Subject: Wooden walking bug kit for next year's science range

Hello all,

We sell science kits to parents and primary schools, and have them made under contract. For next year we want a small wooden bug with a face that walks across a table on legs. Children of eight and over build it, so the movement has to stay in view when it is finished. We expect to sell 20,000 kits a year.

It only needs to walk straight ahead, indoors on a dry, smooth table, at 80 mm/s or better. Switched off at any moment, it must stay standing. It runs at 3 V from ordinary AA cells (up to 14.5 mm across and 50.5 mm long), draws about 1.5 W while walking, and should walk for 2 hours on a set.

The finished bug goes back in its box, whatever position its legs stopped in. The box is 170 mm long, 90 mm wide and 85 mm high inside, and the wires have to fit too. With cells it should weigh no more than 130 g, because our postage band depends on it.

The child has a small screwdriver and nothing else: no soldering and no wet glue. An adult may help with stiff parts, but no push should need more than 120 N. Anything fiddlier than that should arrive already done.

It has to pass EN 71 and EN 62115 for this age group.

We need to buy the kit, packed but without cells, at €4.00. We would rather not pay for large tools on a first order, since the range changes every couple of years. How and where it is made is up to you.

Please send us a proposal.

Kind regards,
Product manager, science kits

# The design

**Walking without falling over**

The bug has to stand at every moment of its stride, on legs a child can assemble. Jointed legs with knees look good but need several pivots each, and every pivot is another pin to fit and pay for. I prefer a rigid arch with two feet on each side, carried round a circle without tilting. The body has four feet of its own. In the lower half of the turn the arches stand on the table and carry the body up and forward. In the upper half the body stands and the arches swing ahead.

Should the arches alternate? Then the body would stand on one arch and on the far side's own feet, 44 mm apart across the bug. With a 15 mm lift it would roll about 19 degrees each time. Moving both arches together keeps it level. It hops and can't steer, but the brief only asks for straight ahead.

An arch on two equal cranks passes through a dead centre when the cranks line up with it, and there the passive one can turn back. A third crank off that line cures this. I put the driven shaft in the middle, 26.1 mm above two idlers that sit 44 mm ahead and behind. The triangle then carries every crank through.

**Crank radius, motor and worm**

A 130-size motor at 3 V gives 0.82 mN·m at 9,500 rpm and 0.5 A, which is the 1.5 W allowed. With a 44:1 reduction the cranks turn at 216 rpm, or 3.6 turns a second. A 10 mm crank would give 2 × 10 × 3.6 = 72 mm/s, too slow. A 20 mm crank needs 0.11 kg × 9.81 × 20 = 22 mN·m and draws about 2 W at the peak. At 15 mm I get 108 mm/s for 16 mN·m.

Two spur stages of 6.6:1 would do it, but they need another shaft and would let the body sink when switched off. A single-start worm does it in one mesh. At 40% efficiency the motor gives 0.82 × 44 × 0.4 = 14 mN·m rated and 62 mN·m at stall. The 16 mN·m peak slows it to about 9,200 rpm.

At module 0.5 the gear's pitch diameter is 22 mm and the worm's 5 mm, so the centres are 13.5 mm apart. The gear is acetal and the worm nylon, both moulded. The gear's teeth are straight, so all the backlash, 0.13 mm, comes off the worm and the teeth keep their full thickness.

The worst load is the landing. The arches meet the table at 0.34 m/s, and with some 10 N/mm of give in cranks and shaft that is 0.34 × √(10,000 × 0.104) = 11 N. At 15 mm this is 0.16 N·m, or 14.5 N on the teeth. Two teeth sharing it see 30 to 35 MPa, but at a contact ratio of 1.5 one may take it alone, at up to twice that, about acetal's yield strength. There is no clutch, so the gear needs stronger teeth or more give in the legs, worked out for fatigue, before release.

**A body from flat sheet**

Every €10,000 of tooling costs €0.50 a kit in the first year. Punched plywood would need a die for each of seven shapes, to be replaced when the range changes. Laser-cut 2.5 mm plywood needs no tool, and flat plates leave the works open to view, so all the body plates and both arches are cut from it. One side plate shape serves left and right.

The motor is 20.1 mm wide, so the side plates stand 21.2 mm apart. It lies lengthwise between two cross plates. The front one has a D-shaped hole for the motor's end boss, which takes the reaction torque. The inner one seats the nose boss and stays low enough to clear the gear by 1.5 mm. Both have slit tabs that spring 0.1 mm into the side plates.

The floor plate carries the holder and cells, more than half the mass, so friction alone isn't enough. Each side plate has two tabs with 2 mm toes. The floor plate goes up over the toes and slides 2.1 mm forward, and two sprung pawls in it close in front of a tenon on the inner plate. If the body lands on its feet with some 43 N on the toes, an estimate, that is about 11 N each and 11 MPa in the fingers.

**Shafts the child can drop in**

The three shafts are 2 mm steel wire running straight in the wood. Bushes would be more pieces to buy and lose. Holes in the side plates alone would mean threading the geared shaft through while the plates go on. So the side plates have open slots: upright for the driven shaft, and outward through the legs for the idlers. A keeper plate then goes over the shaft ends on each side. Its idler slots open downward, across those of the side plate, and shut the idlers in.

Round the driven shaft the keeper has a closed 2.2 mm hole, because landing and tooth force both push that shaft up. Two screws in close 2.35 mm holes locate the keeper. With the mesh opened 0.17 mm under load, the contact ratio is still 1.5.

**Cranks that line up by themselves**

The two cranks of a shaft must be parallel or the arches fight. Each shaft ends in two 1.5 mm squares that lie in line, and the crank's socket has the same square. One crank shape serves all six places, so one tool pays for them.

The cranks and collars are polyethylene, soft enough to push onto plain wire by hand. Bores of 1.92 mm on 2 mm wire should need about 50 to 75 N, and 100 N at the tightest. A headed pin goes through the crank from inside, carries the arch in a 2.3 mm hole and ends in a push-on collar. Pushed flush with the pin's end, the collar leaves the arch 0.5 mm each side. Two loose spacers hold the driven shaft within 0.5 mm of centre, so the gear stays over the worm.

**Power and wiring**

One pair of AA cells in series gives 3 V. A second pair would add 46 g and take the bug to 156 g. I buy a two-cell holder with its own knife switch and leads, and tape it under the floor plate. The bare lead ends are twisted through the motor's tags. The black lead needs more room than the 0.55 mm beside the motor, so the side plate has a slot for it.

The holder's maker adds two things. Past about 30 degrees the open switch blade would reach the table, and the bug couldn't be set down. A strip of ABS cemented to the holder's end wall therefore stops the blade at 22 degrees, 3 mm clear of the table.

The other is a self-resetting fuse between the holder and the red lead. Without it, jammed legs would stall the motor at about 1.6 A with the switch as the only stop, and that could burn a child. The fuse holds 0.5 A and trips at 1 A. The motor has 1.9 ohm and a new fuse 0.77 ohm at most, so on fresh cells a stall draws 3 / (1.9 + 0.77) = 1.1 A. The cells' own resistance, about 0.3 ohm, brings that to 1.0 A, so a trip isn't assured: a fuse that trips lower, yet holds the walking current, has to be found. Walking reaches 0.5 A only at the start of each lift, and the fuse heats with the mean. At 0.5 A it takes up to 0.39 V of the 2.1 V that turn the motor, which brings the bug from 108 to about 88 mm/s. That leaves 8 / 108 × 2.1 = 0.16 V to spare, so on cells that give less than about 2.85 V together it would walk slower than 80 mm/s. The sums for the landing leave the fuse out, so they err on the safe side.

**Building it**

The worm and gear arrive pressed on, and the holder comes with its fuse and blade stop. The child twists on the leads, traps the motor between its plates, plugs on the sides, hooks in the floor and tapes on the holder. Then come the shafts, keepers, screws and spacers, then cranks with their pins, arches and collars, and last the eyes and cells. The cells change from below, without tools.

**Check against the brief**

- Speed, 80 mm/s: about 88 mm/s by calculation, with a new fuse and a full 3 V, but under 80 mm/s below about 2.85 V; slip on the table, the speed as the cells run down and the loss in a fuse that has tripped before are to be tested. Alkaline cells spend most of 2 hours below 2.85 V, so motor, reduction and fuse have to be worked out anew together.
- Straight ahead: to be tested, since the arches can stand askew.
- Movement in view: met, as the gear, cranks and arches can all be seen from above.
- Standing when switched off: met, since either the body's four feet or the arches' four carry it, and the stop keeps the open switch blade off the table. The worm's 5.7 degree lead should also hold the legs; with greased teeth that is to be tested.
- 3 V and about 1.5 W: met, with 1.6 W for a moment at the start of the lift. The largest AA cells fit the 14.6 mm troughs and the 54 mm between contacts.
- 2 hours: takes 0.5 A × 2 h = 1 Ah from each cell; to be tested.
- Box: met. Height is 74.6 mm at the gear with the body raised. Width is 73.2 mm, or about 80 mm with the idlers slid opposite ways. Length is about 149 mm over the rearmost foot and the lead loop.
- Mass, 130 g: met, 110 g estimated with cells.
- Screwdriver only, no solder or wet glue: met. Pushes under 120 N: to be tested.
- EN 71 and EN 62115: to be tested, once the gaps at the open gear, cranks and arches are checked for trapped fingers.
- €4.00: not costed, so not shown; it needs quotes for cutting, moulds, bought parts and packing. Untooled plywood, shared shapes and bought motor and holder serve it.
- 20,000 a year: laser cutting and small moulds should suit it, but the laser hours are still to be worked out.

Some weak spots stay open, and I don't accept a stall that the fuse lets run. A heavy hand on the raised body can damage the gear, so it needs stronger teeth or a clutch that slips first. Jammed legs stall the motor until the fuse trips, which the present one may not do, least of all on tired cells. Whether its successor trips on them or a second time, whether it holds in a warm room, how hot it gets and the speed it costs are to be tested before release. The idlers have 3.5 mm of side play each way, so the arches can stand askew; spacers like the driven shaft's would leave 0.5 mm, but aren't in the model yet. A warm, relaxed collar may hold only about 2 N, against some 0.6 N of side rub; a groove in the pin would hold it better, but isn't drawn. The motor plates' 0.1 mm grip is no more than the laser's scatter, so it is trimmed for each batch. The screw points stand 1 mm inside the side plates. A finger fits in there and would meet the edge of a plain cut point, so the screws have ends rounded to 0.5 mm, without burrs. The black lead's loop comes almost down to the table and has to be dressed with care, so it needs a clip to hold it up.

design.py (build123d, millimetres) builds the pieces and their assembly, and ends with product, the parts list, where each made piece names the folder of its shop programs. Its other words: bodies: what moves as one, the first standing still; joins: how the copies of a body hold; joints: a tree, each at 0 in the pose drawn; holds_by: the pair that keeps a setting, or hand, or load; lifted: off the floor for this move; stops: copies that meet at the end of a range; loops: pins that close a linkage; couples: gears, screws, belts and cables; cables: drawn only; order: each copy with the way it comes from, and how far; show: about six seconds of the product at work; yearly: how many are made in a year; spec: the ratings, loads, sizes and flows of such a product; drives: what moves each axis; balances: it walks, flies, swims or balances; tolerances: datums, sizes and fits that matter, by piece. Part 1 of 2:

FILE: design.py
"""Plywood walking bug: one motor and a worm turn three cranked shafts, which carry two leg arches."""
from math import acos, atan, cos, degrees, pi, radians, sin, tan

from build123d import *


# Plywood
PLY = 2.5  # basswood craft sheet
SLIT = 0.3  # relief cut that lets a tab or the jaw of a notch spring
SLIT_DEPTH = 2.5  # past the tab's root
TAB_GRIP = 0.1  # a tab is this much wider than its mortise: all that its fingers spring, set for each batch by the kerf offset
TAB_LENGTH = PLY - 0.2  # stays under the far face of a thin sheet
MORTISE = PLY + 0.2  # takes a thick sheet
TAB_LEAD = 0.4
HALF_GAP = 10.6  # centre line to the inside of a side plate
LEG_LEAN = 22.5  # from upright
BACK_SLOPE = 24  # from level
CROWN_X = 14.5
FOOT_R = 2.5
SLOT_MOUTH_R = 0.6
SLOT_REACH = 12  # runs out past the edge of any plate

# Axes
SHAFT_D = 2
SHAFT_LENGTH = 55
RUN_D = 2.3  # slots and holes in which a shaft or pin turns
PRESS_D = 1.92  # polyethylene bores that are pushed onto plain wire by hand
PRESS_BAND = [-0.035, 0.03]  # under, over: the widest bore still grips the thinnest wire or knurl
SQUARE = 1.5  # across the flats of a shaft's ends, which lie in line and clock its two cranks
SQUARE_LENGTH = 5.5
END_LEAD = 0.4  # chamfer of a shaft's ends
UNIT_PLAY = 0.06  # running fits inside the motor and the switch
IDLER_X = 44
IDLER_Z = 22
MOTOR_Z = 34.6
THROW = 15
CRANK_ANGLE = -16  # about +y from upright

# Worm stage
MODULE = 0.5
PRESSURE_ANGLE = 20
ROOT_R = 0.15
GEAR_TEETH = 44
GEAR_FACE = 1.5
GEAR_BORE = 1.98  # on a straight knurl
KNURL_LENGTH = 4  # pitch 0.3, rolled up to 2.1 at least
GEAR_STOP = (3.2, 0.8)  # upset on the drive shaft, for the gear's hub to stop on: diameter, length
GEAR_HUB_D = 5
GEAR_HUB_LENGTH = 4.5
GEAR_HUB_R = 0.5
GEAR_HOLE_D = 2.4
GEAR_HOLE_R = 5.8
GEAR_HOLE_ANGLE = 38
WORM_PITCH_D = 5
WORM_LENGTH = 10
WORM_BORE = 1.95  # on the knurled end of the motor's 2 mm shaft
WORM_CORE_D = 1.4  # beyond the step on which that shaft stops
WORM_THINNING = 0.13  # all the backlash, with room for straight teeth in a thread that leans 5.7 degrees
WORM_TIP_X = -2.5
LEAD = pi * MODULE
GEAR_STOP_Y = GEAR_FACE / 2 + GEAR_HUB_LENGTH
DRIVE_Z = MOTOR_Z + (MODULE * GEAR_TEETH + WORM_PITCH_D) / 2
AXES = [(0, DRIVE_Z), (IDLER_X, IDLER_Z), (-IDLER_X, IDLER_Z)]

# Side plate
SIDE_TOE = 59.4
SIDE_HEEL = 46
SIDE_TOP = 54.4
BELLY_Z = 27
SHOULDER_R = 8
CROWN_R = 10
SCREW_X = 30.8
SCREW_Z = 39.3
PILOT_D = 1.8
FLOOR_TAB_X = 12.8
FLOOR_TAB = 10.5
FLOOR_TAB_SLITS = 6
HOOK_REACH = 2  # each floor tab's toe, rearward under the floor plate
HOOK_DEPTH = 3.8  # from the belly; it ends beside the holder's tape
HOOK_GAP = (PLY - 0.05, PLY + 0.3)  # over the toe's land and tip: a wedge that draws the floor plate up
HOOK_LAND = 0.8
LEAD_WAY_X = 35  # lets the black lead down past the motor
LEAD_WAY = (9, 1.8)

# Keeper
KEEPER_TOE = 56.6  # where its outer edge would meet the floor
KEEPER_HEEL = 47.4
KEEPER_TOP = 52
KEEPER_CROWN_X = 13.5
KEEPER_FOOT_Z = 18.5
KEEPER_FOOT_R = 0.8
KEEPER_BAND = 9
KEEPER_INNER_R = 5
KEEPER_Y = HALF_GAP + 2 * PLY  # its outer face
KEEPER_BEARING_D = 2.2  # closed round the drive shaft: under load the mesh opens 0.17 in all, and 1.5 teeth stay in contact
KEEPER_HOLE_D = 2.35  # close on the two screws, which are its dowels

# Leg arch, with its feet on z = 0 while the cranks lie level
ARCH_TOE = 57.7
ARCH_HEEL = 47.5
ARCH_TOP = 51.5
ARCH_BELLY = 34.5
ARCH_CORNER_R = 2
ARCH_PLAY = 0.5  # each side: pushed askew, the arch slides an idler to its stop (5.6 degrees) before it wedges (6.5)

# Floor, motor and eye plates
FLOOR_LENGTH = 55
FLOOR_WIDTH = 34
FLOOR_CORNER_R = 3
FLOOR_Z = BELLY_Z - PLY
FRONT_PLATE_X = 37.5  # its rear face
FRONT_PLATE_HEIGHT = 15
FLOOR_SLIDE = HOOK_REACH + 0.1  # the floor plate goes up over the toes, then this far forward
INNER_PLATE_HEIGHT = 10.5  # passes under the gear
TENON = 6  # under the inner plate, down into the floor plate
TENON_LEAD = (1.1, 1.7)  # a side, and high: steep, so that it spreads the pawls and doesn't press them down
PAWL_ARM = (20, 1.5)  # two sprung arms cut in the floor plate: length to the nose, width
PAWL_NOSE = (2.5, 0.8)  # length, and reach over the tenon's front face
PAWL_PLAY = (0.3, 0.1)  # in front of the tenon, and beside it
PAWL_ROOM = 1.2  # round each pawl, to spring aside
MOTOR_TAB = 7.5
MOTOR_TAB_SLITS = 3
BOSS_PLAY = 0.2
NOSE_SEAT_LIFT = BOSS_PLAY / 2  # the motor's nose lies on its seat's floor, where weight and tooth force press it
EYE_PLATE_FROM = 3  # down the slope from the crown's corner
EYE_PLATE_WIDTH = 15.5
NOTCH_JAW = 1.5
JAW_DEPTH = 3.3

# Crank, pin and collar
DRAFT = 1
CRANK_Y = 19.1  # the inner end of its hub
HUB_D = 5
HUB_LENGTH = 6
BOSS_D = 6
ARM_WIDTH = 4
ARM_THICKNESS = 4
HEAD_WIDTH = 4.6
HEAD_LENGTH = 8.5
HEAD_THICKNESS = 6
HEAD_CORE_D = 1.6
HEAD_CORE_DEPTH = 4.5
CRANK_EDGE_R = 0.4
CRANK_NECK_R = 1
SOCKET_DEPTH = SQUARE_LENGTH - 0.1
PIN_GRIP = 4
PIN_GUIDE_D = 2.1  # the rest of the pin's bore
MOUTH = 0.3  # lead-in of moulded bores
PIN_HEAD_D = 3.7
PIN_HEAD_HEIGHT = 0.7
PIN_HEAD_R = 0.3
PIN_DIMPLE = (1.4, 0.15)  # diameter, depth
COLLAR_D = 5.2
COLLAR_LENGTH = 3
SPACER_BORE = 2.2
END_CHAMFER = 0.2
ARM_MIDDLE = HUB_LENGTH + ARM_THICKNESS / 2
PIN_Y = CRANK_Y + ARM_MIDDLE - HEAD_THICKNESS / 2
ARCH_Y = PIN_Y + HEAD_THICKNESS + ARCH_PLAY
COLLAR_Y = ARCH_Y + PLY + ARCH_PLAY
PIN_LENGTH = COLLAR_Y + COLLAR_LENGTH - PIN_Y  # a collar pushed flush with the pin's end leaves the arch its play
SPACER_Y = CRANK_Y - COLLAR_LENGTH  # against the hub, 0.5 off the keeper
HUB_BORE_DEPTH = SHAFT_LENGTH / 2 - CRANK_Y

# Motor, frame 130
CAN_D = 20.1
CAN_FLATS = 15.1
MOTOR_LENGTH = 25
CAP_LENGTH = 5
NOSE_D = 6.15
NOSE_LENGTH = 1.7
END_BOSS_D = 10
END_BOSS_FLAT = 4
END_BOSS_LENGTH = 2.3
END_BOSS_STEP = (0.6, 0.3)  # round its face: width, depth
BLOCK_WIDTH = 8.5
BLOCK_HEIGHT = 1.4
BLOCK_R = 0.6
STRAP = (2.8, 0.4)  # the steel clip over the brushes: length, thickness
CAN_TAB = (2, 0.8)  # the two tabs that hold the cap on: width, depth
MOTOR_SHAFT_LENGTH = 38
MOTOR_SHAFT_OUT = 10
TAG = (2, 3.2, 0.2)  # solder tag: width, length, thickness
TAG_ROOT = 0.4
TAG_RISE = 55
MOTOR_X = FRONT_PLATE_X - MOTOR_LENGTH  # the can's face
INNER_PLATE_X = MOTOR_X - PLY
WORM_SEAT = WORM_TIP_X + WORM_LENGTH - (MOTOR_X - MOTOR_SHAFT_OUT)  # how deep the shaft sits in the worm

# Double-sided foam tape behind the holder and the eyes
TAPE = 1.5
HOLDER_PAD = (48, 20)
EYE_PAD = (9, 10)
EYE_PAD_Y = 7.5

# Holder for two AA cells (IEC LR6), with its knife switch
HOLDER_LENGTH = 58
HOLDER_WIDTH = 33
HOLDER_HEIGHT = 14
HOLDER_WALL = 1.5
HOLDER_BACK = 1
HOLDER_BEVEL = 2.8
HOLDER_END_R = 3
HOLDER_RIM = 0.5  # the end walls stand this proud of the sides
HOLDER_BACK_R = 5
HOLDER_SIDE = 8.8  # height of the side wall beside the end walls
HOLDER_WAIST = 7.2  # and between the lugs
LUG = (6.5, 20.5, 12.5)  # from, to, height
LUG_BARB = 0.4  # on the lugs and on the rib between the cells: a mouth of 13.5
HOLDER_HOLE_D = 3.7
HOLDER_HOLE_PITCH = 37
HOLDER_RIB = 30  # its length
CELL_D = 14.3
CELL_LENGTH = 50.3
CELL_BUTTON = (5.1, 1.2)  # diameter, height
TROUGH_D = 14.6
CELL_Y = 7.75
CELL_RISE = HOLDER_BACK + TROUGH_D / 2
RIVET_D = 2
RIVET_HEAD_D = 4.5
RIVET_HEAD = 0.5
SPRING_WIRE = 0.6
SPRING_D = (7, 4)  # base, tip
SPRING_TURNS = 3
STRIP = 0.4  # blade and clip
BLADE_WIDTH = 4
BLADE_REACH = 26
BLADE_GRIP = 10
SWITCH_OPEN = 22  # as it stands, on its stop: 1 mm out of its clip and 3 mm over the floor
BLADE_STOP = (-6.5, 13, 4, 2.5)  # a strip along the open blade's lower edge: from, to, width, thickness
FUSE = (8.4, 3.5)  # in its sleeve: diameter, thickness
HOLDER_X = (HOLDER_LENGTH - FLOOR_LENGTH) / 2  # flush with the floor plate's rear end
HOLDER_Z = FLOOR_Z - TAPE
CELL_Z = HOLDER_Z - CELL_RISE
HOLDER_FRONT = HOLDER_X + HOLDER_LENGTH / 2
HOLDER_REAR = HOLDER_X - HOLDER_LENGTH / 2
CONTACT_X = HOLDER_LENGTH / 2 - HOLDER_WALL - RIVET_HEAD
SPRING_LENGTH = 2 * CONTACT_X - CELL_LENGTH
LEAD_D = 1.3
BARE_D = 0.6  # the black lead's stripped and twisted end
BARE_FROM = 42  # degrees up round the motor

# Washer-head tapping screws
SCREW_D = 2.3
SCREW_PITCH = 0.8
SCREW_LENGTH = 6  # full thread right through the side plate, and the point shows inside; loaded in shear
SCREW_POINT = (0.6, 1)  # how much it narrows a side, length
SCREW_END_R = 0.5  # a finger can reach it
SCREW_FLANGE = (5.2, 0.5)  # diameter, height
SCREW_HEAD = (3.8, 1.6)
RECESS = (2.6, 1.2, 0.6)  # across, deep, width of a wing

# Eyes
EYE_D = 18
EYE_Y = 9.1
EYE_BACK = 0.5
DOME_D = 16.6
DOME_HEIGHT = 4.2
FILM = 0.2
PUPIL_D = 10
PUPIL_THICKNESS = 0.4
PUPIL_DROP = 2.6

# The front slope of the side plates: x runs down it, y stands out of it
SLOPE = Location((CROWN_X, SIDE_TOP), -BACK_SLOPE)
EYE_AT = EYE_PLATE_FROM + EYE_PLATE_WIDTH / 2


def on_leg(x_at_floor, z):
    """The point at height z on a leg's edge."""
    return (x_at_floor - z * tan(radians(LEG_LEAN)), z)


def shoulder(toe, crown_x, top):
    """Where a leg's edge meets the sloping back."""
    lean, slope = tan(radians(LEG_LEAN)), tan(radians(BACK_SLOPE))
    return on_leg(toe, (top - (toe - crown_x) * slope) / (1 - lean * slope))


def arch_outline(corners):
    """A symmetric outline from its front half: (point, corner radius), from the crown round to the belly."""
    corners = corners + [((-x, z), r) for (x, z), r in reversed(corners)]
    with BuildSketch() as outline:
        Polygon(*[point for point, _ in reversed(corners)], align=None)
        for point, radius in corners:
            fillet(outline.vertices().sort_by_distance((*point, 0))[0], radius)
    return outline.sketch


def spring_tab(width, slit_pitch):
    """A tab from the origin along +y, with led-in corners, and the two slits that let it spring."""
    with BuildSketch() as tab:
        Rectangle(width + TAB_GRIP, TAB_LENGTH, align=(Align.CENTER, Align.MIN))
        chamfer(tab.vertices().group_by(Axis.Y)[-1], TAB_LEAD)
    with BuildSketch() as slits:
        with Locations((-slit_pitch / 2, -SLIT_DEPTH), (slit_pitch / 2, -SLIT_DEPTH)):
            Rectangle(SLIT, TAB_LENGTH + SLIT_DEPTH, align=(Align.CENTER, Align.MIN))
    return tab.sketch, slits.sketch


def hooked_tab():
    """A tab from the origin down through the floor plate, with its toe toward -x, and the two slits that let it give."""
    half = FLOOR_TAB / 2
    toe = -half - HOOK_REACH
    tight, wide = HOOK_GAP
    with BuildSketch() as tab:
        Polygon((half, 0), (-half, 0), (-half, -tight), (-half - HOOK_LAND, -tight), (toe, -wide), (toe, -HOOK_DEPTH), (half, -HOOK_DEPTH), align=None)
        chamfer(tab.vertices().group_by(Axis.Y)[0], TAB_LEAD)
    with BuildSketch() as slits:
        with Locations((0, SLIT_DEPTH)), GridLocations(FLOOR_TAB_SLITS, 0, 2, 1):
            Rectangle(SLIT, HOOK_DEPTH + SLIT_DEPTH, align=(Align.CENTER, Align.MAX))
    return tab.sketch, slits.sketch


def open_slot():
    """A shaft's slot: its round end lies about the origin, and it runs along +x."""
    with BuildSketch() as slot:
        Circle(RUN_D / 2)
        Rectangle(SLOT_REACH, RUN_D, align=(Align.MIN, Align.CENTER))
    return slot.sketch


def make_side_plate():
    outline = arch_outline([
        ((CROWN_X, SIDE_TOP), CROWN_R),
        (shoulder(SIDE_TOE, CROWN_X, SIDE_TOP), SHOULDER_R),
        ((SIDE_TOE, 0), FOOT_R),
        ((SIDE_HEEL, 0), FOOT_R),
        (on_leg(SIDE_HEEL, BELLY_Z), FOOT_R),
    ])
    tab, slits = hooked_tab()
    tabs = [(end * FLOOR_TAB_X, BELLY_Z) for end in (-1, 1)]
    shaft_slots = [Location(AXES[0], 90), Location(AXES[1], LEG_LEAN), Location(AXES[2], 180 - LEG_LEAN)]
    notch = SLOPE * Location((EYE_AT, 0))
    with BuildPart() as plate:
        with BuildSketch() as face:
            add(outline)
            with Locations(*tabs):
                add(tab)
            with Locations(*tabs):
                add(slits, mode=Mode.SUBTRACT)
            # Open slots for the three shafts, with rounded mouths
            with Locations(*shaft_slots), Locations((-RUN_D / 2, 0)):
                Rectangle(SLOT_REACH, RUN_D, align=(Align.MIN, Align.CENTER), mode=Mode.SUBTRACT)
            for slot in shaft_slots:
                mouth = (slot * Location((SLOT_REACH / 2, 0))).position
                fillet(face.vertices().sort_by_distance(mouth)[:2], SLOT_MOUTH_R)
            # Notch for the eye plate, between two sprung jaws
            with Locations(notch):
                Rectangle(EYE_PLATE_WIDTH - TAB_GRIP, 2 * PLY, mode=Mode.SUBTRACT)
                with GridLocations(EYE_PLATE_WIDTH + 2 * NOTCH_JAW, 0, 2, 1):
                    Rectangle(SLIT, 2 * JAW_DEPTH, mode=Mode.SUBTRACT)
            # Mortises for the motor plates
            with Locations((FRONT_PLATE_X + PLY / 2, MOTOR_Z), (INNER_PLATE_X + PLY / 2, MOTOR_Z)):
                Rectangle(MORTISE, MOTOR_TAB, mode=Mode.SUBTRACT)
            with Locations((LEAD_WAY_X, MOTOR_Z)):
                SlotOverall(*LEAD_WAY, rotation=90, mode=Mode.SUBTRACT)
            with Locations((-SCREW_X, SCREW_Z), (SCREW_X, SCREW_Z)):
                Circle(PILOT_D / 2, mode=Mode.SUBTRACT)
        extrude(amount=PLY)
    return plate.part


def make_keeper():
    """Screwed over a side plate: it bears the drive shaft, and its slots cross those of the side plate and shut the idlers in."""
    inner_top = KEEPER_TOP - KEEPER_BAND
    inner_crown = KEEPER_CROWN_X - KEEPER_BAND * tan(radians(BACK_SLOPE / 2))
    outline = arch_outline([
        ((KEEPER_CROWN_X, KEEPER_TOP), CROWN_R),
        (shoulder(KEEPER_TOE, KEEPER_CROWN_X, KEEPER_TOP), SHOULDER_R),
        (on_leg(KEEPER_TOE, KEEPER_FOOT_Z), KEEPER_FOOT_R),
        (on_leg(KEEPER_HEEL, KEEPER_FOOT_Z), KEEPER_FOOT_R),
        (shoulder(KEEPER_HEEL, inner_crown, inner_top), KEEPER_INNER_R),
        ((inner_crown, inner_top), KEEPER_INNER_R),
    ])
    slot = open_slot()
    with BuildPart() as keeper:
        with BuildSketch():
            add(outline)
            with Locations(AXES[0]):
                Circle(KEEPER_BEARING_D / 2, mode=Mode.SUBTRACT)
            with Locations(*[Location(axis, -90) for axis in AXES[1:]]):
                add(slot, mode=Mode.SUBTRACT)
            with Locations((-SCREW_X, SCREW_Z), (SCREW_X, SCREW_Z)):
                Circle(KEEPER_HOLE_D / 2, mode=Mode.SUBTRACT)
        extrude(amount=PLY)
    return keeper.part


def make_leg_arch():
    outline = arch_outline([
        ((CROWN_X, ARCH_TOP), ARCH_CORNER_R),
        (shoulder(ARCH_TOE, CROWN_X, ARCH_TOP), ARCH_CORNER_R),
        ((ARCH_TOE, 0), FOOT_R),
        ((ARCH_HEEL, 0), FOOT_R),
        (on_leg(ARCH_HEEL, ARCH_BELLY), FOOT_R),
    ])
    with BuildPart() as arch:
        with BuildSketch():
            add(outline)
            # The pin holes repeat the pattern of the shafts
            with Locations(*AXES):
                Circle(RUN_D / 2, mode=Mode.SUBTRACT)
        extrude(amount=PLY)
    return arch.part


def pawl_window():
    """The cut round two pawls. They close in front of the inner plate's tenon when the floor plate is home on its hooks, and hold it in tension"""
    (length, width), (nose, reach), (ahead, beside) = PAWL_ARM, PAWL_NOSE, PAWL_PLAY
    root, inner = MOTOR_X + ahead - length, TENON / 2 + beside
    with BuildSketch() as window:
        with Locations((root, 0)):
            Rectangle(length + nose + PAWL_ROOM, 2 * (inner + width + PAWL_ROOM), align=(Align.MIN, Align.CENTER))
            with GridLocations(0, 2 * inner + width, 1, 2):
                Rectangle(length + nose, width, align=(Align.MIN, Align.CENTER), mode=Mode.SUBTRACT)
        with Locations((root + length, 0)), GridLocations(0, 2 * inner - reach - beside, 1, 2):
            Rectangle(nose, reach + beside, align=(Align.MIN, Align.CENTER), mode=Mode.SUBTRACT)
    return window.sketch


def make_floor_plate():
    window = pawl_window()
    with BuildPart() as plate:
        with BuildSketch():
            RectangleRounded(FLOOR_LENGTH, FLOOR_WIDTH, FLOOR_CORNER_R)
            # The mortises pass the toes; their spare length ends up under the side plates
            with Locations((-FLOOR_TAB / 2, 0)), GridLocations(2 * FLOOR_TAB_X, 2 * HALF_GAP + PLY, 2, 2):
                Rectangle(FLOOR_TAB + 2 * FLOOR_SLIDE - HOOK_REACH, MORTISE, align=(Align.MIN, Align.CENTER), mode=Mode.SUBTRACT)
            add(window, mode=Mode.SUBTRACT)
        extrude(amount=PLY)
    return plate.part


def motor_plate_outline(height):
    """A cross plate with a sprung tab into each side plate."""
    tab, slits = spring_tab(MOTOR_TAB, MOTOR_TAB_SLITS)
    tabs = [Location((side * HALF_GAP, 0), -90 * side) for side in (-1, 1)]
    with BuildSketch() as outline:
        RectangleRounded(2 * HALF_GAP, height, 0.5)
        with Locations(*tabs):
            add(tab)
        with Locations(*tabs):
            add(slits, mode=Mode.SUBTRACT)
    return outline.sketch


def end_boss_outline(play):
    """The D-shaped end boss of a frame 130 motor."""
    with BuildSketch() as outline:
        Circle((END_BOSS_D + play) / 2)
        with Locations((0, -END_BOSS_FLAT - play / 2)):
            Rectangle(END_BOSS_D, END_BOSS_D, align=(Align.CENTER, Align.MAX), mode=Mode.SUBTRACT)
    return outline.sketch


def make_front_plate():
    outline, seat = motor_plate_outline(FRONT_PLATE_HEIGHT), end_boss_outline(BOSS_PLAY)
    with BuildPart() as plate:
        with BuildSketch():
            add(outline)
            # The flat takes the motor's reaction torque
            add(seat, mode=Mode.SUBTRACT)
        extrude(amount=PLY)
    return plate.part


def make_inner_plate():
    outline = motor_plate_outline(INNER_PLATE_HEIGHT)
    half, tip = TENON / 2, BELLY_Z - TAB_LENGTH - MOTOR_Z
    taper, rise = TENON_LEAD
    with BuildPart() as plate:
        with BuildSketch():
            add(outline)
            # The tenon for the floor plate's pawls
            Polygon((half, 0), (-half, 0), (-half, tip + rise), (taper - half, tip), (half - taper, tip), (half, tip + rise), align=None)
            # Passes the worm and seats the nose boss of a frame 130 motor
            with Locations((0, NOSE_SEAT_LIFT)):
                Circle((NOSE_D + BOSS_PLAY) / 2, mode=Mode.SUBTRACT)
        extrude(amount=PLY)
    return plate.part


def make_eye_plate():
    with BuildPart() as plate:
        with BuildSketch():
            Rectangle(EYE_PLATE_WIDTH, 2 * (HALF_GAP + TAB_LENGTH))
        extrude(amount=PLY)
    return plate.part


def rims(moulding, diameter):
    return moulding.edges().filter_by(GeomType.CIRCLE).filter_by(lambda rim: abs(rim.radius - diameter / 2) < 0.001)


def tooth_flank(radius):
    """The point of the gear's involute flank at that radius, for a tooth that lies along +x."""
    pitch_r = MODULE * GEAR_TEETH / 2
    base_r = pitch_r * cos(radians(PRESSURE_ANGLE))
    involute = lambda angle: tan(angle) - angle
    half = LEAD / 4 / pitch_r + involute(radians(PRESSURE_ANGLE)) - involute(acos(base_r / radius))
    return (radius * cos(half), radius * sin(half))


def make_gear():
    pitch_r = MODULE * GEAR_TEETH / 2
    root_r, tip_r = pitch_r - 1.25 * MODULE, pitch_r + MODULE
    root, middle, tip = (tooth_flank(r) for r in (root_r, pitch_r, tip_r))
    with BuildSketch() as tooth:
        with BuildLine():
            Polyline((root_r - MODULE, 0), (root_r - MODULE, root[1]), root)
            ThreePointArc(root, middle, tip)
            Line(tip, (tip[0], 0))
            mirror(about=Plane.XZ)
        make_face()
    with BuildPart() as gear:
        with BuildSketch() as face:
            Circle(root_r)
            with PolarLocations(0, GEAR_TEETH):
                add(tooth.sketch)
            fillet([corner for corner in face.vertices() if abs(corner.center().length - root_r) < 0.001], ROOT_R)
            with PolarLocations(GEAR_HOLE_R, 4, start_angle=-GEAR_HOLE_ANGLE):
                Circle(GEAR_HOLE_D / 2, mode=Mode.SUBTRACT)
        extrude(amount=GEAR_FACE)
        with BuildSketch(Plane.XY.offset(GEAR_FACE)):
            Circle(GEAR_HUB_D / 2)
        extrude(amount=GEAR_HUB_LENGTH, taper=DRAFT)
        fillet(rims(gear, GEAR_HUB_D), GEAR_HUB_R)
        Hole(GEAR_BORE / 2)
        chamfer(rims(gear, GEAR_BORE), MOUTH)
    return gear.part


def make_worm():
    # Single start, left hand, so that the bug walks eyes first with the red lead on the motor's plus tag
    pitch_r = WORM_PITCH_D / 2
    root_r, tip_r = pitch_r - 1.25 * MODULE, pitch_r + MODULE
    half_gap = lambda r: (LEAD / 2 + WORM_THINNING) / 2 + (r - pitch_r) * tan(radians(PRESSURE_ANGLE))
    out_r = tip_r + 0.1
    with BuildPart() as turn:
        with BuildLine() as path:
            Helix(LEAD, LEAD, pitch_r, lefthand=True)
        with BuildSketch(Plane.XZ) as groove:
            Polygon((root_r, -half_gap(root_r)), (out_r, -half_gap(out_r)), (out_r, half_gap(out_r)), (root_r, half_gap(root_r)), align=None)
            fillet(groove.vertices().group_by(Axis.X)[0], ROOT_R)
        sweep(path=path.line, is_frenet=True)
    # A groove lies on top where the gear's lowest tooth stands
    first = -WORM_TIP_X % LEAD - 2 * LEAD
    with BuildPart() as worm:
        Cylinder(tip_r, WORM_LENGTH, rotation=(0, 0, 90), align=(Align.CENTER, Align.CENTER, Align.MIN))
        # The motor's shaft stops on the step in the bore
        Hole(WORM_CORE_D / 2)
        with Locations((0, 0, WORM_LENGTH)):
            CounterSinkHole(WORM_BORE / 2, WORM_BORE / 2 + MOUTH, WORM_SEAT, 90)
        for count in range(int(WORM_LENGTH / LEAD) + 3):
            with Locations((0, 0, first + count * LEAD)):
                add(turn.part, mode=Mode.SUBTRACT)
    return worm.part


def drafted(outline, thickness):
    """A part of the crank: drafted both ways from the middle of the arm, with rounded edges."""
    with BuildPart() as lump:
        with BuildSketch(Plane.XY.offset(ARM_MIDDLE)):
            add(outline)
        extrude(amount=thickness / 2, both=True, taper=DRAFT)
        levels = lump.edges().group_by(Axis.Z)
        fillet(levels[0] + levels[-1], CRANK_EDGE_R)
    return lump.part


def make_crank():
    """The hub runs along z from its mouth; the pin lies on +x."""
    head_centres = HEAD_LENGTH - HEAD_WIDTH
    round_depth = HUB_BORE_DEPTH - SOCKET_DEPTH
    with BuildSketch() as arm_outline:
        Circle(BOSS_D / 2)
        Rectangle(THROW - head_centres / 2, ARM_WIDTH, align=(Align.MIN, Align.CENTER))
        fillet(arm_outline.vertices().filter_by_position(Axis.X, 0, BOSS_D / 2), CRANK_NECK_R)
    with BuildSketch() as head_outline:
        with Locations((THROW - head_centres / 2, 0)):
            SlotOverall(HEAD_LENGTH, HEAD_WIDTH)
    arm, head = drafted(arm_outline.sketch, ARM_THICKNESS), drafted(head_outline.sketch, HEAD_THICKNESS)
    with BuildPart() as crank:
        add([arm, head])
        with BuildSketch(Plane.XY.offset(HUB_LENGTH)):
            Circle(HUB_D / 2)
        extrude(amount=-HUB_LENGTH, taper=DRAFT)
        fillet(crank.edges().group_by(Axis.Z)[0], CRANK_EDGE_R)
        # The socket takes the shaft's square before the round mouth grips; its floor sets the width over the cranks
        with Locations(Plane.XY.rotated((180, 0, 0))):
            CounterSinkHole(PRESS_D / 2, PRESS_D / 2 + MOUTH, round_depth, 90)
        with BuildSketch(Plane.XY.offset(round_depth)):
            Circle(PRESS_D / 2)
            Rectangle(SQUARE, SQUARE, mode=Mode.INTERSECT)
        extrude(amount=SOCKET_DEPTH, mode=Mode.SUBTRACT)
        with Locations((0, 0, round_depth)):
            Cone(PRESS_D / 2, PRESS_D / 2 - MOUTH, MOUTH, align=(Align.CENTER, Align.CENTER, Align.MIN), mode=Mode.SUBTRACT)
        # The pin is guided under its head and gripped on the arch's side
        with Locations(Plane((THROW, 0, ARM_MIDDLE - HEAD_THICKNESS / 2), z_dir=(0, 0, -1))):
            CounterSinkHole(PIN_GUIDE_D / 2, PIN_GUIDE_D / 2 + MOUTH, HEAD_THICKNESS - PIN_GRIP, 90)
            Hole(PRESS_D / 2, HEAD_THICKNESS)
        # The head is cored from the arch's side
        with Locations((THROW - head_centres, 0, ARM_MIDDLE + HEAD_THICKNESS / 2)):
            Hole(HEAD_CORE_D / 2, HEAD_CORE_DEPTH)
    return crank.part


def sleeve(bore):
    with BuildPart() as ring:
        with BuildSketch():
            Circle(COLLAR_D / 2)
        extrude(amount=COLLAR_LENGTH, taper=DRAFT)
        fillet(ring.edges().sort_by(Axis.Z)[-1], 0.4)
        Hole(bore / 2)
        chamfer(rims(ring, bore), MOUTH)
    return ring.part


def make_collar():
    return sleeve(PRESS_D)


def make_spacer():
    # Slips over the drive shaft and is shut in by a crank's hub; the two keep the gear over the worm
    return sleeve(SPACER_BORE)


def make_idler_shaft():
    with BuildPart() as shaft:
        Cylinder(SHAFT_D / 2, SHAFT_LENGTH)
        chamfer(shaft.edges().filter_by(GeomType.CIRCLE), END_LEAD)
        # Both ends are squared where they lie inside the hubs
        with BuildSketch(*[Plane.XY.offset(end * (SHAFT_LENGTH - SQUARE_LENGTH) / 2) for end in (-1, 1)]):
            Circle(SHAFT_D)
            Rectangle(SQUARE, SQUARE, mode=Mode.SUBTRACT)
        extrude(amount=SQUARE_LENGTH / 2, both=True, mode=Mode.SUBTRACT)
    return shaft.part


def make_drive_shaft():
    plain = make_idler_shaft()
    with BuildPart() as shaft:
        add(plain)
        with Locations((0, 0, GEAR_STOP_Y)):
            Cylinder(GEAR_STOP[0] / 2, GEAR_STOP[1], align=(Align.CENTER, Align.CENTER, Align.MIN))
        chamfer(rims(shaft, GEAR_STOP[0]).sort_by(Axis.Z)[-1], END_CHAMFER)
    return shaft.part


def make_crank_pin():
    dimple_d, dimple_depth = PIN_DIMPLE
    with BuildPart() as pin:
        Cylinder(SHAFT_D / 2, PIN_LENGTH, align=(Align.CENTER, Align.CENTER, Align.MIN))
        Cylinder(PIN_HEAD_D / 2, PIN_HEAD_HEIGHT, align=(Align.CENTER, Align.CENTER, Align.MAX))
        chamfer(pin.edges().filter_by(GeomType.CIRCLE).sort_by(Axis.Z)[-1], END_CHAMFER)
        fillet(pin.edges().filter_by(GeomType.CIRCLE).sort_by(Axis.Z)[0], PIN_HEAD_R)
        with Locations((0, 0, -PIN_HEAD_HEIGHT)):
            Cone(dimple_d / 2, 0, dimple_depth, align=(Align.CENTER, Align.CENTER, Align.MIN), mode=Mode.SUBTRACT)
    return pin.part


# Bought parts, drawn to their outside sizes

def can_outline():
    with BuildSketch() as outline:
        Circle(CAN_D / 2)
        Rectangle(CAN_D, CAN_FLATS, mode=Mode.INTERSECT)
    return outline.sketch


def can_clips():
    """The steel that reaches over the end cap: a tab at each side and the strap over the brushes."""
    cap_face = Plane.XY.offset(CAP_LENGTH - MOTOR_LENGTH)
    with BuildPart() as clips:
        with BuildSketch(cap_face):
            Circle(CAN_D / 2)
            Circle(CAN_D / 2 - CAN_TAB[1], mode=Mode.SUBTRACT)
            Rectangle(2 * CAN_D, CAN_TAB[0], mode=Mode.INTERSECT)
        extrude(amount=-CAP_LENGTH)
        with BuildSketch(cap_face):
            with Locations((0, CAN_FLATS / 2 + BLOCK_HEIGHT)):
                Rectangle(BLOCK_WIDTH, STRAP[1], align=(Align.CENTER, Align.MAX))
        extrude(amount=-STRAP[0])
    return clips.part


def make_motor_can():
    outline, clips = can_outline(), can_clips()
    with BuildPart() as can:
        extrude(outline, amount=CAP_LENGTH - MOTOR_LENGTH)
        fillet(can.edges().group_by(Axis.Z)[-1], 0.5)
        Cylinder(NOSE_D / 2, NOSE_LENGTH, align=(Align.CENTER, Align.CENTER, Align.MIN))
        with Locations((0, CAN_FLATS / 2, CAP_LENGTH - MOTOR_LENGTH)):
            Box(BLOCK_WIDTH, BLOCK_HEIGHT, STRAP[1], align=(Align.CENTER, Align.MIN, Align.MIN))
        add(clips)
        Hole((SHAFT_D + UNIT_PLAY) / 2)
    return can.part


def make_motor_cap():
    step_width, step_depth = END_BOSS_STEP
    outline, boss, boss_face, clips = can_outline(), end_boss_outline(0), end_boss_outline(-2 * step_width), can_clips()
    end = Plane.XY.offset(-MOTOR_LENGTH)
    with BuildPart() as cap:
        with BuildSketch(end):
            add(outline)
            with Locations((0, CAN_FLATS / 2)):
                Rectangle(BLOCK_WIDTH, 2 * BLOCK_HEIGHT)
        extrude(amount=CAP_LENGTH)
        with BuildSketch(end):
            add(boss)
        extrude(amount=step_depth - END_BOSS_LENGTH)
        with BuildSketch(end):
            add(boss_face)
        extrude(amount=-END_BOSS_LENGTH)
        # The terminal block's top is rounded at its sides and toward the end
        fillet(cap.faces().sort_by(Axis.Y)[-1].edges().sort_by(Axis.Z)[:3], BLOCK_R)
        add(clips, mode=Mode.SUBTRACT)
        Hole((SHAFT_D + UNIT_PLAY) / 2)
    return cap.part


def make_motor_shaft():
    with BuildPart() as shaft:
        with Locations((0, 0, MOTOR_SHAFT_OUT)):
            Cylinder(SHAFT_D / 2, MOTOR_SHAFT_LENGTH, align=(Align.CENTER, Align.CENTER, Align.MAX))
        chamfer(shaft.edges().filter_by(GeomType.CIRCLE), END_CHAMFER)
    return shaft.part


def make_motor_tag():
    """It leaves the terminal block along +y at the origin, and is bent up for the lead."""
    width, length, thickness = TAG
    bent = Plane((0, TAG_ROOT, 0)).rotated((TAG_RISE, 0, 0))
    with BuildPart() as tag:
        Box(width, TAG_ROOT, thickness, align=(Align.CENTER, Align.MIN, Align.MIN))
        with BuildSketch(bent):
            Rectangle(width, length - width / 2, align=(Align.CENTER, Align.MIN))
            with Locations((0, length - width / 2)):
                Circle(width / 2)
                Circle(width / 4, mode=Mode.SUBTRACT)
        extrude(amount=thickness)
    return tag.part


def make_holder():
    """Open side up, with its back on z = 0."""
    inside = HOLDER_LENGTH - 2 * HOLDER_WALL
    lug_from, lug_to, lug_height = LUG
    over_sides = HOLDER_WIDTH - 2 * HOLDER_RIM
    with BuildPart() as holder:
        # The sides roll into the back and curl round the cells
        with BuildSketch(Plane.YZ) as section:
            Rectangle(over_sides, CELL_RISE, align=(Align.CENTER, Align.MIN))
            fillet(section.vertices().group_by(Axis.Y)[0], HOLDER_BACK_R)
            with Locations((0, CELL_RISE)):
                SlotCenterToCenter(2 * CELL_Y, over_sides - 2 * CELL_Y)
            Rectangle(HOLDER_WIDTH, lug_height, align=(Align.CENTER, Align.MIN), mode=Mode.INTERSECT)
            # Two troughs; a pair of lugs and the head of the rib close over each cell from both sides
            with Locations((-CELL_Y, CELL_RISE), (CELL_Y, CELL_RISE)):
                Circle(TROUGH_D / 2, mode=Mode.SUBTRACT)
                Rectangle(CELL_D - 2 * LUG_BARB, HOLDER_HEIGHT, align=(Align.CENTER, Align.MIN), mode=Mode.SUBTRACT)
        extrude(amount=inside / 2, both=True)
        # The rib ends short of the fixing holes
        with Locations((0, 0, HOLDER_BACK)), GridLocations((inside + HOLDER_RIB) / 2, 0, 2, 1):
            Box((inside - HOLDER_RIB) / 2, 2 * CELL_Y, HOLDER_HEIGHT, align=(Align.CENTER, Align.CENTER, Align.MIN), mode=Mode.SUBTRACT)
        # The side walls are cut down round the four lugs
        with BuildSketch(Plane.XZ.offset(CELL_Y), Plane.XZ.offset(-CELL_Y - HOLDER_WIDTH)):
            with Locations((0, HOLDER_SIDE)):
                Rectangle(inside, HOLDER_HEIGHT, align=(Align.CENTER, Align.MIN))
            with Locations((0, HOLDER_WAIST)):
                Rectangle(2 * lug_from, HOLDER_HEIGHT, align=(Align.CENTER, Align.MIN))
            with Locations((0, lug_height)), GridLocations(lug_from + lug_to, 0, 2, 1):
                RectangleRounded(lug_to - lug_from, HOLDER_HEIGHT, 1, align=(Align.CENTER, Align.MAX), mode=Mode.SUBTRACT)
        extrude(amount=HOLDER_WIDTH, mode=Mode.SUBTRACT)
        with BuildSketch(Plane.YZ.offset(inside / 2), Plane.YZ.offset(-HOLDER_LENGTH / 2)) as end:
            Rectangle(HOLDER_WIDTH, HOLDER_HEIGHT, align=(Align.CENTER, Align.MIN))
            fillet(end.vertices().group_by(Axis.Y)[-1], HOLDER_END_R)
            chamfer(end.vertices().group_by(Axis.Y)[0], HOLDER_BEVEL)
        extrude(amount=HOLDER_WALL)
        with Locations((0, 0, HOLDER_BACK)), GridLocations(HOLDER_HOLE_PITCH, 0, 2, 1):
            Hole(HOLDER_HOLE_D / 2, HOLDER_BACK)
        with BuildSketch(Plane.YZ):
            with Locations((-CELL_Y, CELL_RISE), (CELL_Y, CELL_RISE)):
                Circle(RIVET_D / 2)
        extrude(amount=HOLDER_LENGTH / 2, both=True, mode=Mode.SUBTRACT)
    return holder.part


def contact_rivet():
    """A cell contact and its shank through an end wall, whose outside is z = 0."""
    with BuildPart() as rivet:
        Cylinder(RIVET_D / 2, HOLDER_WALL, align=(Align.CENTER, Align.CENTER, Align.MAX))
        with Locations((0, 0, -HOLDER_WALL)):
            Cylinder(RIVET_HEAD_D / 2, RIVET_HEAD, align=(Align.CENTER, Align.CENTER, Align.MAX))
    return rivet.part


def make_lead_terminal():
    rivet = contact_rivet()
    with BuildPart() as terminal:
        add(rivet)
        Cylinder(RIVET_HEAD_D / 2, RIVET_HEAD, align=(Align.CENTER, Align.CENTER, Align.MIN))
    return terminal.part


def make_switch_pivot():
    rivet = contact_rivet()
    with BuildPart() as pivot:
        add(rivet)
        Cylinder(RIVET_HEAD_D / 2, STRIP, align=(Align.CENTER, Align.CENTER, Align.MIN))
        Cylinder(RIVET_D / 2, 2 * STRIP, align=(Align.CENTER, Align.CENTER, Align.MIN))
        with Locations((0, 0, 2 * STRIP)):
            Cylinder(BLADE_WIDTH / 2 - 0.3, RIVET_HEAD, align=(Align.CENTER, Align.CENTER, Align.MIN))
    return pivot.part


def make_switch_clip():
    """A fork that is open toward -y; its bridge stops the blade."""
    rivet = contact_rivet()
    with BuildPart() as clip:
        add(rivet)
        with Locations((0, STRIP / 2, 0)):
            Box(RIVET_HEAD_D, BLADE_WIDTH + STRIP, 3 * STRIP, align=(Align.CENTER, Align.CENTER, Align.MIN))
        with Locations((0, 0, STRIP)):
            Box(RIVET_HEAD_D, BLADE_WIDTH, STRIP, align=(Align.CENTER, Align.CENTER, Align.MIN), mode=Mode.SUBTRACT)
    return clip.part


def make_switch_blade():
    with BuildPart() as blade:
        with BuildSketch(Plane.XY.offset(STRIP)):
            Circle(BLADE_WIDTH / 2)
            Rectangle(BLADE_REACH, BLADE_WIDTH, align=(Align.MIN, Align.CENTER))
            Circle((RIVET_D + UNIT_PLAY) / 2, mode=Mode.SUBTRACT)
        extrude(amount=STRIP)
        # The end is bent forward along the holder's side, for a finger
        with Locations((BLADE_REACH, 0, 2 * STRIP)):
            Box(STRIP, BLADE_WIDTH, BLADE_GRIP, align=(Align.MAX, Align.CENTER, Align.MAX))
        fillet(blade.edges().filter_by(Axis.X).group_by(Axis.Z)[0], 1.5)
    return blade.part


def make_blade_stop():
    """It lies under the open blade, whose pivot is the origin, and passes the pivot's head."""
    start, end, width, thickness = BLADE_STOP
    with BuildPart() as stop:
        with BuildSketch():
            with Locations((start, BLADE_WIDTH / 2)):
                Rectangle(end - start, width, align=(Align.MIN, Align.MIN))
            Circle(RIVET_HEAD_D / 2 + 0.25, mode=Mode.SUBTRACT)
        extrude(amount=thickness)
    return stop.part


def make_fuse():
    """A disc in a shrunk sleeve, which also grips the lead terminal's head, down to the end wall at z = 0."""
    with BuildPart() as fuse:
        Cylinder(FUSE[0] / 2, RIVET_HEAD + FUSE[1], align=(Align.CENTER, Align.CENTER, Align.MIN))
        fillet(fuse.edges().filter_by(GeomType.CIRCLE).sort_by(Axis.Z)[-1], 0.8)
        Cylinder(RIVET_HEAD_D / 2, RIVET_HEAD, align=(Align.CENTER, Align.CENTER, Align.MIN), mode=Mode.SUBTRACT)
    return fuse.part


def make_cell_spring():
    # The conical negative contact, 8 mm long when free, as the cell squeezes it; its eye lies round the rivet
    base_r, tip_r = SPRING_D[0] / 2, SPRING_D[1] / 2
    rise = SPRING_LENGTH - SPRING_WIRE / 2
    with BuildPart() as spring:
        with BuildLine() as coil:
            Helix(rise / SPRING_TURNS, rise, base_r, cone_angle=degrees(atan((tip_r - base_r) / rise)))
        with BuildSketch(Plane(coil.line @ 0, x_dir=(coil.line % 0).cross(Vector(1, 0, 0)), z_dir=coil.line % 0)):
            Circle(SPRING_WIRE / 2)
        sweep(path=coil.line, is_frenet=True)
        with BuildSketch(Plane.XY.offset(-RIVET_HEAD)):
            Circle(base_r + SPRING_WIRE)
            Circle(RIVET_HEAD_D / 2, mode=Mode.SUBTRACT)
        extrude(amount=RIVET_HEAD)
    return spring.part


def make_cell():
    # AA, IEC LR6
    with BuildPart() as cell:
        Cylinder(CELL_D / 2, CELL_LENGTH - CELL_BUTTON[1], align=(Align.CENTER, Align.CENTER, Align.MIN))
        chamfer(cell.edges().filter_by(GeomType.CIRCLE), 0.4)
        Cylinder(CELL_BUTTON[0] / 2, CELL_LENGTH, align=(Align.CENTER, Align.CENTER, Align.MIN))
    return cell.part


def make_side_screw():
    head_d, head_height = SCREW_HEAD
    narrowing, point_length = SCREW_POINT
    with BuildPart() as screw:
        Cylinder(head_d / 2, head_height, align=(Align.CENTER, Align.CENTER, Align.MIN))
        fillet(screw.edges().sort_by(Axis.Z)[-1], 0.8)
        Cylinder(SCREW_FLANGE[0] / 2, SCREW_FLANGE[1], align=(Align.CENTER, Align.CENTER, Align.MIN))
        Cylinder(SCREW_D / 2, SCREW_LENGTH - point_length, align=(Align.CENTER, Align.CENTER, Align.MAX))
        with Locations((0, 0, -SCREW_LENGTH)):
            Cone(SCREW_D / 2 - narrowing, SCREW_D / 2, point_length, align=(Align.CENTER, Align.CENTER, Align.MIN))
        fillet(screw.edges().sort_by(Axis.Z)[0], SCREW_END_R)
        # Cross recess
        for wing in (Plane.XZ, Plane.YZ):
            with BuildSketch(wing):
                with Locations((0, head_height)):
                    Trapezoid(*RECESS[:2], 50, rotation=180, align=(Align.CENTER, Align.MIN))
            extrude(amount=RECESS[2] / 2, both=True, mode=Mode.SUBTRACT)
    return screw.part


def make_holder_pad():
    with BuildPart() as pad:
        Box(*HOLDER_PAD, TAPE, align=(Align.CENTER, Align.CENTER, Align.MIN))
    return pad.part


def make_eye_pad():
    with BuildPart() as pad:
        Box(*EYE_PAD, TAPE, align=(Align.CENTER, Align.CENTER, Align.MIN))
    return pad.part


def make_eye_back():
    with BuildPart() as back:
        Cylinder(EYE_D / 2, EYE_BACK, align=(Align.CENTER, Align.CENTER, Align.MIN))
    return back.part


def make_eye_dome():
    with BuildPart() as dome:
        with BuildSketch(Plane.XZ):
            Ellipse(DOME_D / 2, DOME_HEIGHT)
            Rectangle(EYE_D, 2 * FILM)
            Ellipse(DOME_D / 2 - FILM, DOME_HEIGHT - FILM, mode=Mode.SUBTRACT)
            Rectangle(EYE_D, EYE_D, align=(Align.MIN, Align.MIN), mode=Mode.INTERSECT)
        revolve(axis=Axis.Z)
    return dome.part


def make_eye_pupil():
    with BuildPart() as pupil:
        Cylinder(PUPIL_D / 2, PUPIL_THICKNESS, align=(Align.CENTER, Align.CENTER, Align.MIN))
    return pupil.part


# Places
SIDES = (-1, 1)  # right, then left
THROW_WAY = (sin(radians(CRANK_ANGLE)), 0, cos(radians(CRANK_ANGLE)))
ARCH_DX, ARCH_DZ = THROW * THROW_WAY[0], THROW * THROW_WAY[2]
PINS = [(x + ARCH_DX, z + ARCH_DZ) for x, z in AXES]
TAG_X = FRONT_PLATE_X - CAP_LENGTH / 2
TAG_Z = MOTOR_Z + CAN_FLATS / 2 + BLOCK_HEIGHT / 2
TAG_EYE_Y = BLOCK_WIDTH / 2 + TAG_ROOT + (TAG[1] - TAG[0] / 2) * cos(radians(TAG_RISE))
TAG_EYE_Z = TAG_Z + (TAG[1] - TAG[0] / 2) * sin(radians(TAG_RISE))


def upright(side, inner_y, x=0, z=0):
    """A lengthwise plate whose inner face is inner_y from the centre line."""
    return Location((x, side * (inner_y + PLY / 2) + PLY / 2, z), (90, 0, 0))


def outward(side, x, y, z):
    """Its z points out of that side, its x along the cranks."""
    return Location(Plane((x, side * y, z), x_dir=THROW_WAY, z_dir=(0, side, 0)))


def lengthwise(way, x, y, z):
    """Its z points forward (1) or rearward (-1), its y up."""
    return Location(Plane((x, y, z), x_dir=(0, way, 0), z_dir=(way, 0, 0)))


def on_slope(down, y, out):
    return Location((CROWN_X, 0, SIDE_TOP), (0, BACK_SLOPE, 0)) * Location((down, y, out))

if __name__ == "__main__":
    side_plate, keeper, leg_arch = make_side_plate(), make_keeper(), make_leg_arch()
    idler, crank, crank_pin, collar, spacer = make_idler_shaft(), make_crank(), make_crank_pin(), make_collar(), make_spacer()
    side_screw, tag, terminal = make_side_screw(), make_motor_tag(), make_lead_terminal()
    cell, spring = make_cell(), make_cell_spring()
    pad, back, dome, pupil = make_eye_pad(), make_eye_back(), make_eye_dome(), make_eye_pupil()
    motor_place = lengthwise(-1, MOTOR_X, 0, MOTOR_Z)
    pivot_place = lengthwise(-1, HOLDER_REAR, -CELL_Y, CELL_Z)
    assembly = Compound(children=[
        Location((0, 0, FLOOR_Z)) * make_floor_plate(),  # Floor plate-1
        *[upright(side, HALF_GAP) * side_plate for side in SIDES],  # Side plate
        *[upright(side, HALF_GAP + PLY) * keeper for side in SIDES],  # Keeper
        *[upright(side, ARCH_Y, ARCH_DX, ARCH_DZ) * leg_arch for side in SIDES],  # Leg arch
        lengthwise(1, FRONT_PLATE_X, 0, MOTOR_Z) * make_front_plate(),  # Front plate-1
        lengthwise(1, INNER_PLATE_X, 0, MOTOR_Z) * make_inner_plate(),  # Inner plate-1
        on_slope(EYE_AT, 0, -PLY) * make_eye_plate(),  # Eye plate-1
        Location((0, -GEAR_FACE / 2, DRIVE_Z), (-90, 0, 0)) * make_gear(),  # Gear-1
        Location(Plane((WORM_TIP_X, 0, MOTOR_Z), x_dir=(0, 0, 1), z_dir=(1, 0, 0))) * make_worm(),  # Worm-1
        outward(1, 0, 0, DRIVE_Z) * make_drive_shaft(),  # Drive shaft-1
        *[outward(1, x, 0, z) * idler for x, z in AXES[1:]],  # Idler shaft
        *[outward(side, x, CRANK_Y, z) * crank for x, z in AXES for side in SIDES],  # Crank
        *[outward(side, x, PIN_Y, z) * crank_pin for x, z in PINS for side in SIDES],  # Crank pin
        *[outward(side, x, COLLAR_Y, z) * collar for x, z in PINS for side in SIDES],  # Collar
        *[outward(side, 0, SPACER_Y, DRIVE_Z) * spacer for side in SIDES],  # Spacer
        *[outward(side, end * SCREW_X, KEEPER_Y, SCREW_Z) * side_screw for side in SIDES for end in (1, -1)],  # Side screw
        motor_place * make_motor_can(),  # Motor can-1
        motor_place * make_motor_cap(),  # Motor cap-1
        motor_place * make_motor_shaft(),  # Motor shaft-1
        *[Location((TAG_X, side * BLOCK_WIDTH / 2, TAG_Z), (0, 0, 90 - 90 * side)) * tag for side in SIDES],  # Motor tag
        Location((HOLDER_X, 0, HOLDER_Z), (180, 0, 0)) * make_holder(),  # Cell holder-1
        *[lengthwise(1, HOLDER_FRONT, side * CELL_Y, CELL_Z) * terminal for side in SIDES],  # Lead terminal
        pivot_place * make_switch_pivot(),  # Switch pivot-1
        lengthwise(-1, HOLDER_REAR, CELL_Y, CELL_Z) * make_switch_clip(),  # Switch clip-1
        pivot_place * Location((0, 0, 0), 180 + SWITCH_OPEN) * make_switch_blade(),  # Switch blade-1
        pivot_place * Location((0, 0, 0), 180 + SWITCH_OPEN) * make_blade_stop(),  # Blade stop-1
        lengthwise(1, HOLDER_FRONT, -CELL_Y, CELL_Z) * make_fuse(),  # Fuse-1
        *[lengthwise(-side, HOLDER_X + side * CONTACT_X, side * CELL_Y, CELL_Z) * spring for side in SIDES],  # Cell spring
        *[lengthwise(-side, HOLDER_X + side * (CONTACT_X - SPRING_LENGTH), side * CELL_Y, CELL_Z) * cell for side in SIDES],  # Cell
        Location((0, 0, HOLDER_Z)) * make_holder_pad(),  # Holder pad-1
        *[on_slope(EYE_AT, side * EYE_PAD_Y, 0) * pad for side in SIDES],  # Eye pad
        *[on_slope(EYE_AT, side * EYE_Y, TAPE) * back for side in SIDES],  # Eye back
        *[on_slope(EYE_AT, side * EYE_Y, TAPE + EYE_BACK) * dome for side in SIDES],  # Eye dome
        *[on_slope(EYE_AT + PUPIL_DROP, side * EYE_Y, TAPE + EYE_BACK) * pupil for side in SIDES],  # Eye pupil
    ])

MOTOR = "brushed DC motor, frame 130, 3 V 0.5 A 9500 rpm, with knurled shaft end"
HOLDER = "battery holder 2 x AA, 3 V, with knife switch, blade stop, resettable fuse (hold 0.5 A, trip 1 A, 0.77 ohm at most) and leads"
EYE = "googly eye 18 mm"
ACROSS, ALONG, UP, DOWN = [0, 1, 0], [1, 0, 0], [0, 0, 1], [0, 0, -1]
SLOPE_OUT = [sin(radians(BACK_SLOPE)), 0, cos(radians(BACK_SLOPE))]
# The motor gives 0.82 mN m at 9500 rpm and 3.5 mN m at stall, so 14 and 62 mN m at the cranks.
# Lifting the body takes 16 mN m for the moment that the cranks lie level, which slows the motor to 9200 rpm.
# These leave out the fuse, which takes up to 0.39 V and brings the 9500 rpm down to 7700.
WORM_EFFICIENCY = 0.4  # with greased teeth
RATED_TORQUE, STALL_TORQUE = (torque * GEAR_TEETH * WORM_EFFICIENCY for torque in (0.00082, 0.0035))
# The arches land at 0.34 m/s on about 10 N/mm of cranks and shaft: 11 N for a moment, or 35 MPa in the two teeth that share it
LANDING_TORQUE = 0.16


def copies(name, *numbers):
    return [f"{name}-{number}" for number in numbers]


def crank_set(first):
    """The two cranks of one shaft, with their pins and collars."""
    return [copy for name in ("Crank", "Crank pin", "Collar") for copy in copies(name, first, first + 1)]


def plywood(folder):
    return {"folder": folder, "material": "plywood", "finish": "plywood"}


def press_bores(*places):
    """Bores that hold by their grip alone, each by a point on its axis."""
    return {"features": [{"at": place, "size": PRESS_BAND} for place in places]}


def round_motor(angle):
    """A point of the black lead where it lies against the right side of the motor."""
    radius, across, up = (CAN_D + LEAD_D) / 2 + 0.05, cos(radians(angle)), sin(radians(angle))
    return ["body", [LEAD_WAY_X, -radius * across, MOTOR_Z + radius * up], [0, up, across]]


def from_side(side, names, travel):
    return {"put": names, "from": [0, side, 0], "travel": travel}


product = {
    "name": "Plywood walking bug",
    "yearly": 20000,
    "pieces": {
        "Floor plate": plywood("floor_plate"),
        "Side plate": plywood("side_plate"),
        "Keeper": plywood("keeper"),
        "Leg arch": plywood("leg_arch"),
        "Front plate": plywood("front_plate"),
        "Inner plate": plywood("inner_plate"),
        "Eye plate": plywood("eye_plate"),
        "Gear": {"folder": "gear", "material": "acetal (POM)", "finish": "#f4efe6 plastic"},
        "Worm": {"folder": "worm", "material": "PA6", "finish": "#f4efe6 plastic"},
        "Crank": {"folder": "crank", "material": "HDPE", "finish": "#f4f1ec plastic"},
        "Collar": {"folder": "collar", "material": "HDPE", "finish": "#ff8c1a plastic"},
        "Spacer": {"folder": "spacer", "material": "HDPE", "finish": "#f4f1ec plastic"},
        "Drive shaft": {"folder": "drive_shaft", "material": "steel C45", "finish": "nickel"},
        "Idler shaft": {"folder": "idler_shaft", "material": "steel C45", "finish": "nickel"},
        "Crank pin": {"folder": "crank_pin", "material": "cold-heading steel C10C", "finish": "nickel"},
        "Side screw": {"bought": f"washer-head tapping screw PWB {SCREW_D} x {SCREW_LENGTH}, cross recess, rounded end without burrs", "material": "steel", "finish": "nickel", "grams": 0.3,
                       "threads": [{"male": True, "d": SCREW_D, "pitch": -SCREW_PITCH, "from": [0, 0, 0], "to": [0, 0, -SCREW_LENGTH]}]},
        # The armature's mass is counted with the can
        "Motor can": {"bought": MOTOR, "material": "steel", "finish": "zinc steel", "grams": 14.6},
        "Motor cap": {"bought": MOTOR, "material": "PA6", "finish": "#c8281e plastic", "grams": 1.4},
        "Motor shaft": {"bought": MOTOR, "material": "steel", "finish": "steel", "grams": 0.9},
        "Motor tag": {"bought": MOTOR, "material": "copper", "finish": "copper", "grams": 0.01},
        "Cell holder": {"bought": HOLDER, "material": "ABS", "finish": "black plastic", "grams": 9},
        "Lead terminal": {"bought": HOLDER, "material": "brass", "finish": "nickel", "grams": 0.2},
        "Switch pivot": {"bought": HOLDER, "material": "brass", "finish": "nickel", "grams": 0.2},
        "Switch clip": {"bought": HOLDER, "material": "brass", "finish": "nickel", "grams": 0.3},
        "Switch blade": {"bought": HOLDER, "material": "brass", "finish": "nickel", "grams": 0.4},
        "Blade stop": {"bought": HOLDER, "material": "ABS", "finish": "black plastic", "grams": 0.2},
        "Fuse": {"bought": HOLDER, "material": "HDPE", "finish": "black plastic", "grams": 0.4},
        "Cell spring": {"bought": HOLDER, "material": "spring steel", "finish": "nickel", "grams": 0.2},
        "Cell": {"bought": "CELL AA", "finish": "dark grey paint", "grams": 23},
        "Holder pad": {"bought": "double-sided foam tape 48 x 20 x 1.5", "material": "foam", "finish": "black foam", "grams": 0.2},
        "Eye pad": {"bought": "double-sided foam tape 10 x 9 x 1.5", "material": "foam", "finish": "white foam", "grams": 0.02},
        "Eye back": {"bought": EYE, "material": "PVC", "finish": "white plastic", "grams": 0.2},
        "Eye dome": {"bought": EYE, "material": "PET", "finish": "clear", "grams": 0.1},
        "Eye pupil": {"bought": EYE, "material": "PVC", "finish": "black plastic", "grams": 0.05},
    },
    "bodies": {
        "body": ["Floor plate-1"],
        "drive shaft": ["Drive shaft-1", "Gear-1", *copies("Spacer", 1, 2), *crank_set(1)],
        "front idler": ["Idler shaft-1", *crank_set(3)],
        "rear idler": ["Idler shaft-2", *crank_set(5)],
        "right legs": ["Leg arch-1"],
        "left legs": ["Leg arch-2"],
        "rotor": ["Motor shaft-1", "Worm-1"],
        "blade": ["Switch blade-1"],
    },
    "joins": [
        *[[plate, side, "press"] for plate in ("Floor plate-1", "Front plate-1", "Inner plate-1", "Eye plate-1") for side in copies("Side plate", 1, 2)],
        ["Floor plate-1", "Inner plate-1", "snap"],
        ["Worm-1", "Motor shaft-1", "press"],
        *[[hub, "Drive shaft-1", "press"] for hub in ("Gear-1", "Crank-1", "Crank-2")],
        *[[f"Crank-{n}", f"Idler shaft-{(n - 1) // 2}", "press"] for n in range(3, 7)],
        *[[f"{name}-{n}", f"Crank pin-{n}", "press"] for name in ("Crank", "Collar") for n in range(1, 7)],
        # The pads stick by their own adhesive
        *[[f"Eye pad-{n}", other, "glue"] for n in (1, 2) for other in ("Eye plate-1", f"Eye back-{n}")],
        *[["Holder pad-1", other, "glue"] for other in ("Floor plate-1", "Cell holder-1")],
        # The holder's maker cements on the blade's stop, shrinks the fuse's sleeve round a terminal and rivets each spring's eye under its contact
        ["Blade stop-1", "Cell holder-1", "glue"],
        ["Fuse-1", "Lead terminal-1", "crimp"],
        ["Cell spring-1", "Switch pivot-1", "crimp"],
        ["Cell spring-2", "Lead terminal-2", "crimp"],
        *[[cell, "Cell holder-1", "snap"] for cell in copies("Cell", 1, 2)],
    ],
    "tolerances": {
        "Crank": press_bores([0, 0, (HUB_BORE_DEPTH - SOCKET_DEPTH) / 2], [THROW, 0, ARM_MIDDLE + (HEAD_THICKNESS - PIN_GRIP) / 2]),
        "Collar": press_bores([0, 0, COLLAR_LENGTH / 2]),
        "Gear": press_bores([0, 0, (GEAR_FACE + GEAR_HUB_LENGTH) / 2]),
        "Worm": press_bores([0, 0, WORM_LENGTH - WORM_SEAT / 2]),
    },
    "joints": [
        {"name": "walk", "type": "hinge", "on": "body", "moves": "drive shaft", "at": [0, 0, DRIVE_Z], "axis": ACROSS},
        {"name": "front crank", "type": "hinge", "on": "body", "moves": "front idler", "at": [IDLER_X, 0, IDLER_Z], "axis": ACROSS},
        {"name": "rear crank", "type": "hinge", "on": "body", "moves": "rear idler", "at": [-IDLER_X, 0, IDLER_Z], "axis": ACROSS},
        *[{"name": f"{hand} pin", "type": "hinge", "on": "drive shaft", "moves": f"{hand} legs", "at": [PINS[0][0], side * (ARCH_Y + PLY / 2), PINS[0][1]], "axis": ACROSS}
          for hand, side in zip(("right", "left"), SIDES)],
        {"name": "motor", "type": "hinge", "on": "body", "moves": "rotor", "at": [MOTOR_X, 0, MOTOR_Z], "axis": ALONG},
        # The bug is picked up to work the switch, whose blade swings between its stop and its clip
        {"name": "switch", "type": "hinge", "on": "body", "moves": "blade", "at": [HOLDER_REAR - 1.5 * STRIP, -CELL_Y, CELL_Z], "axis": ALONG,
         "range": [0, SWITCH_OPEN], "lifted": True, "holds_by": ["Switch pivot-1", "Switch blade-1"]},
    ],
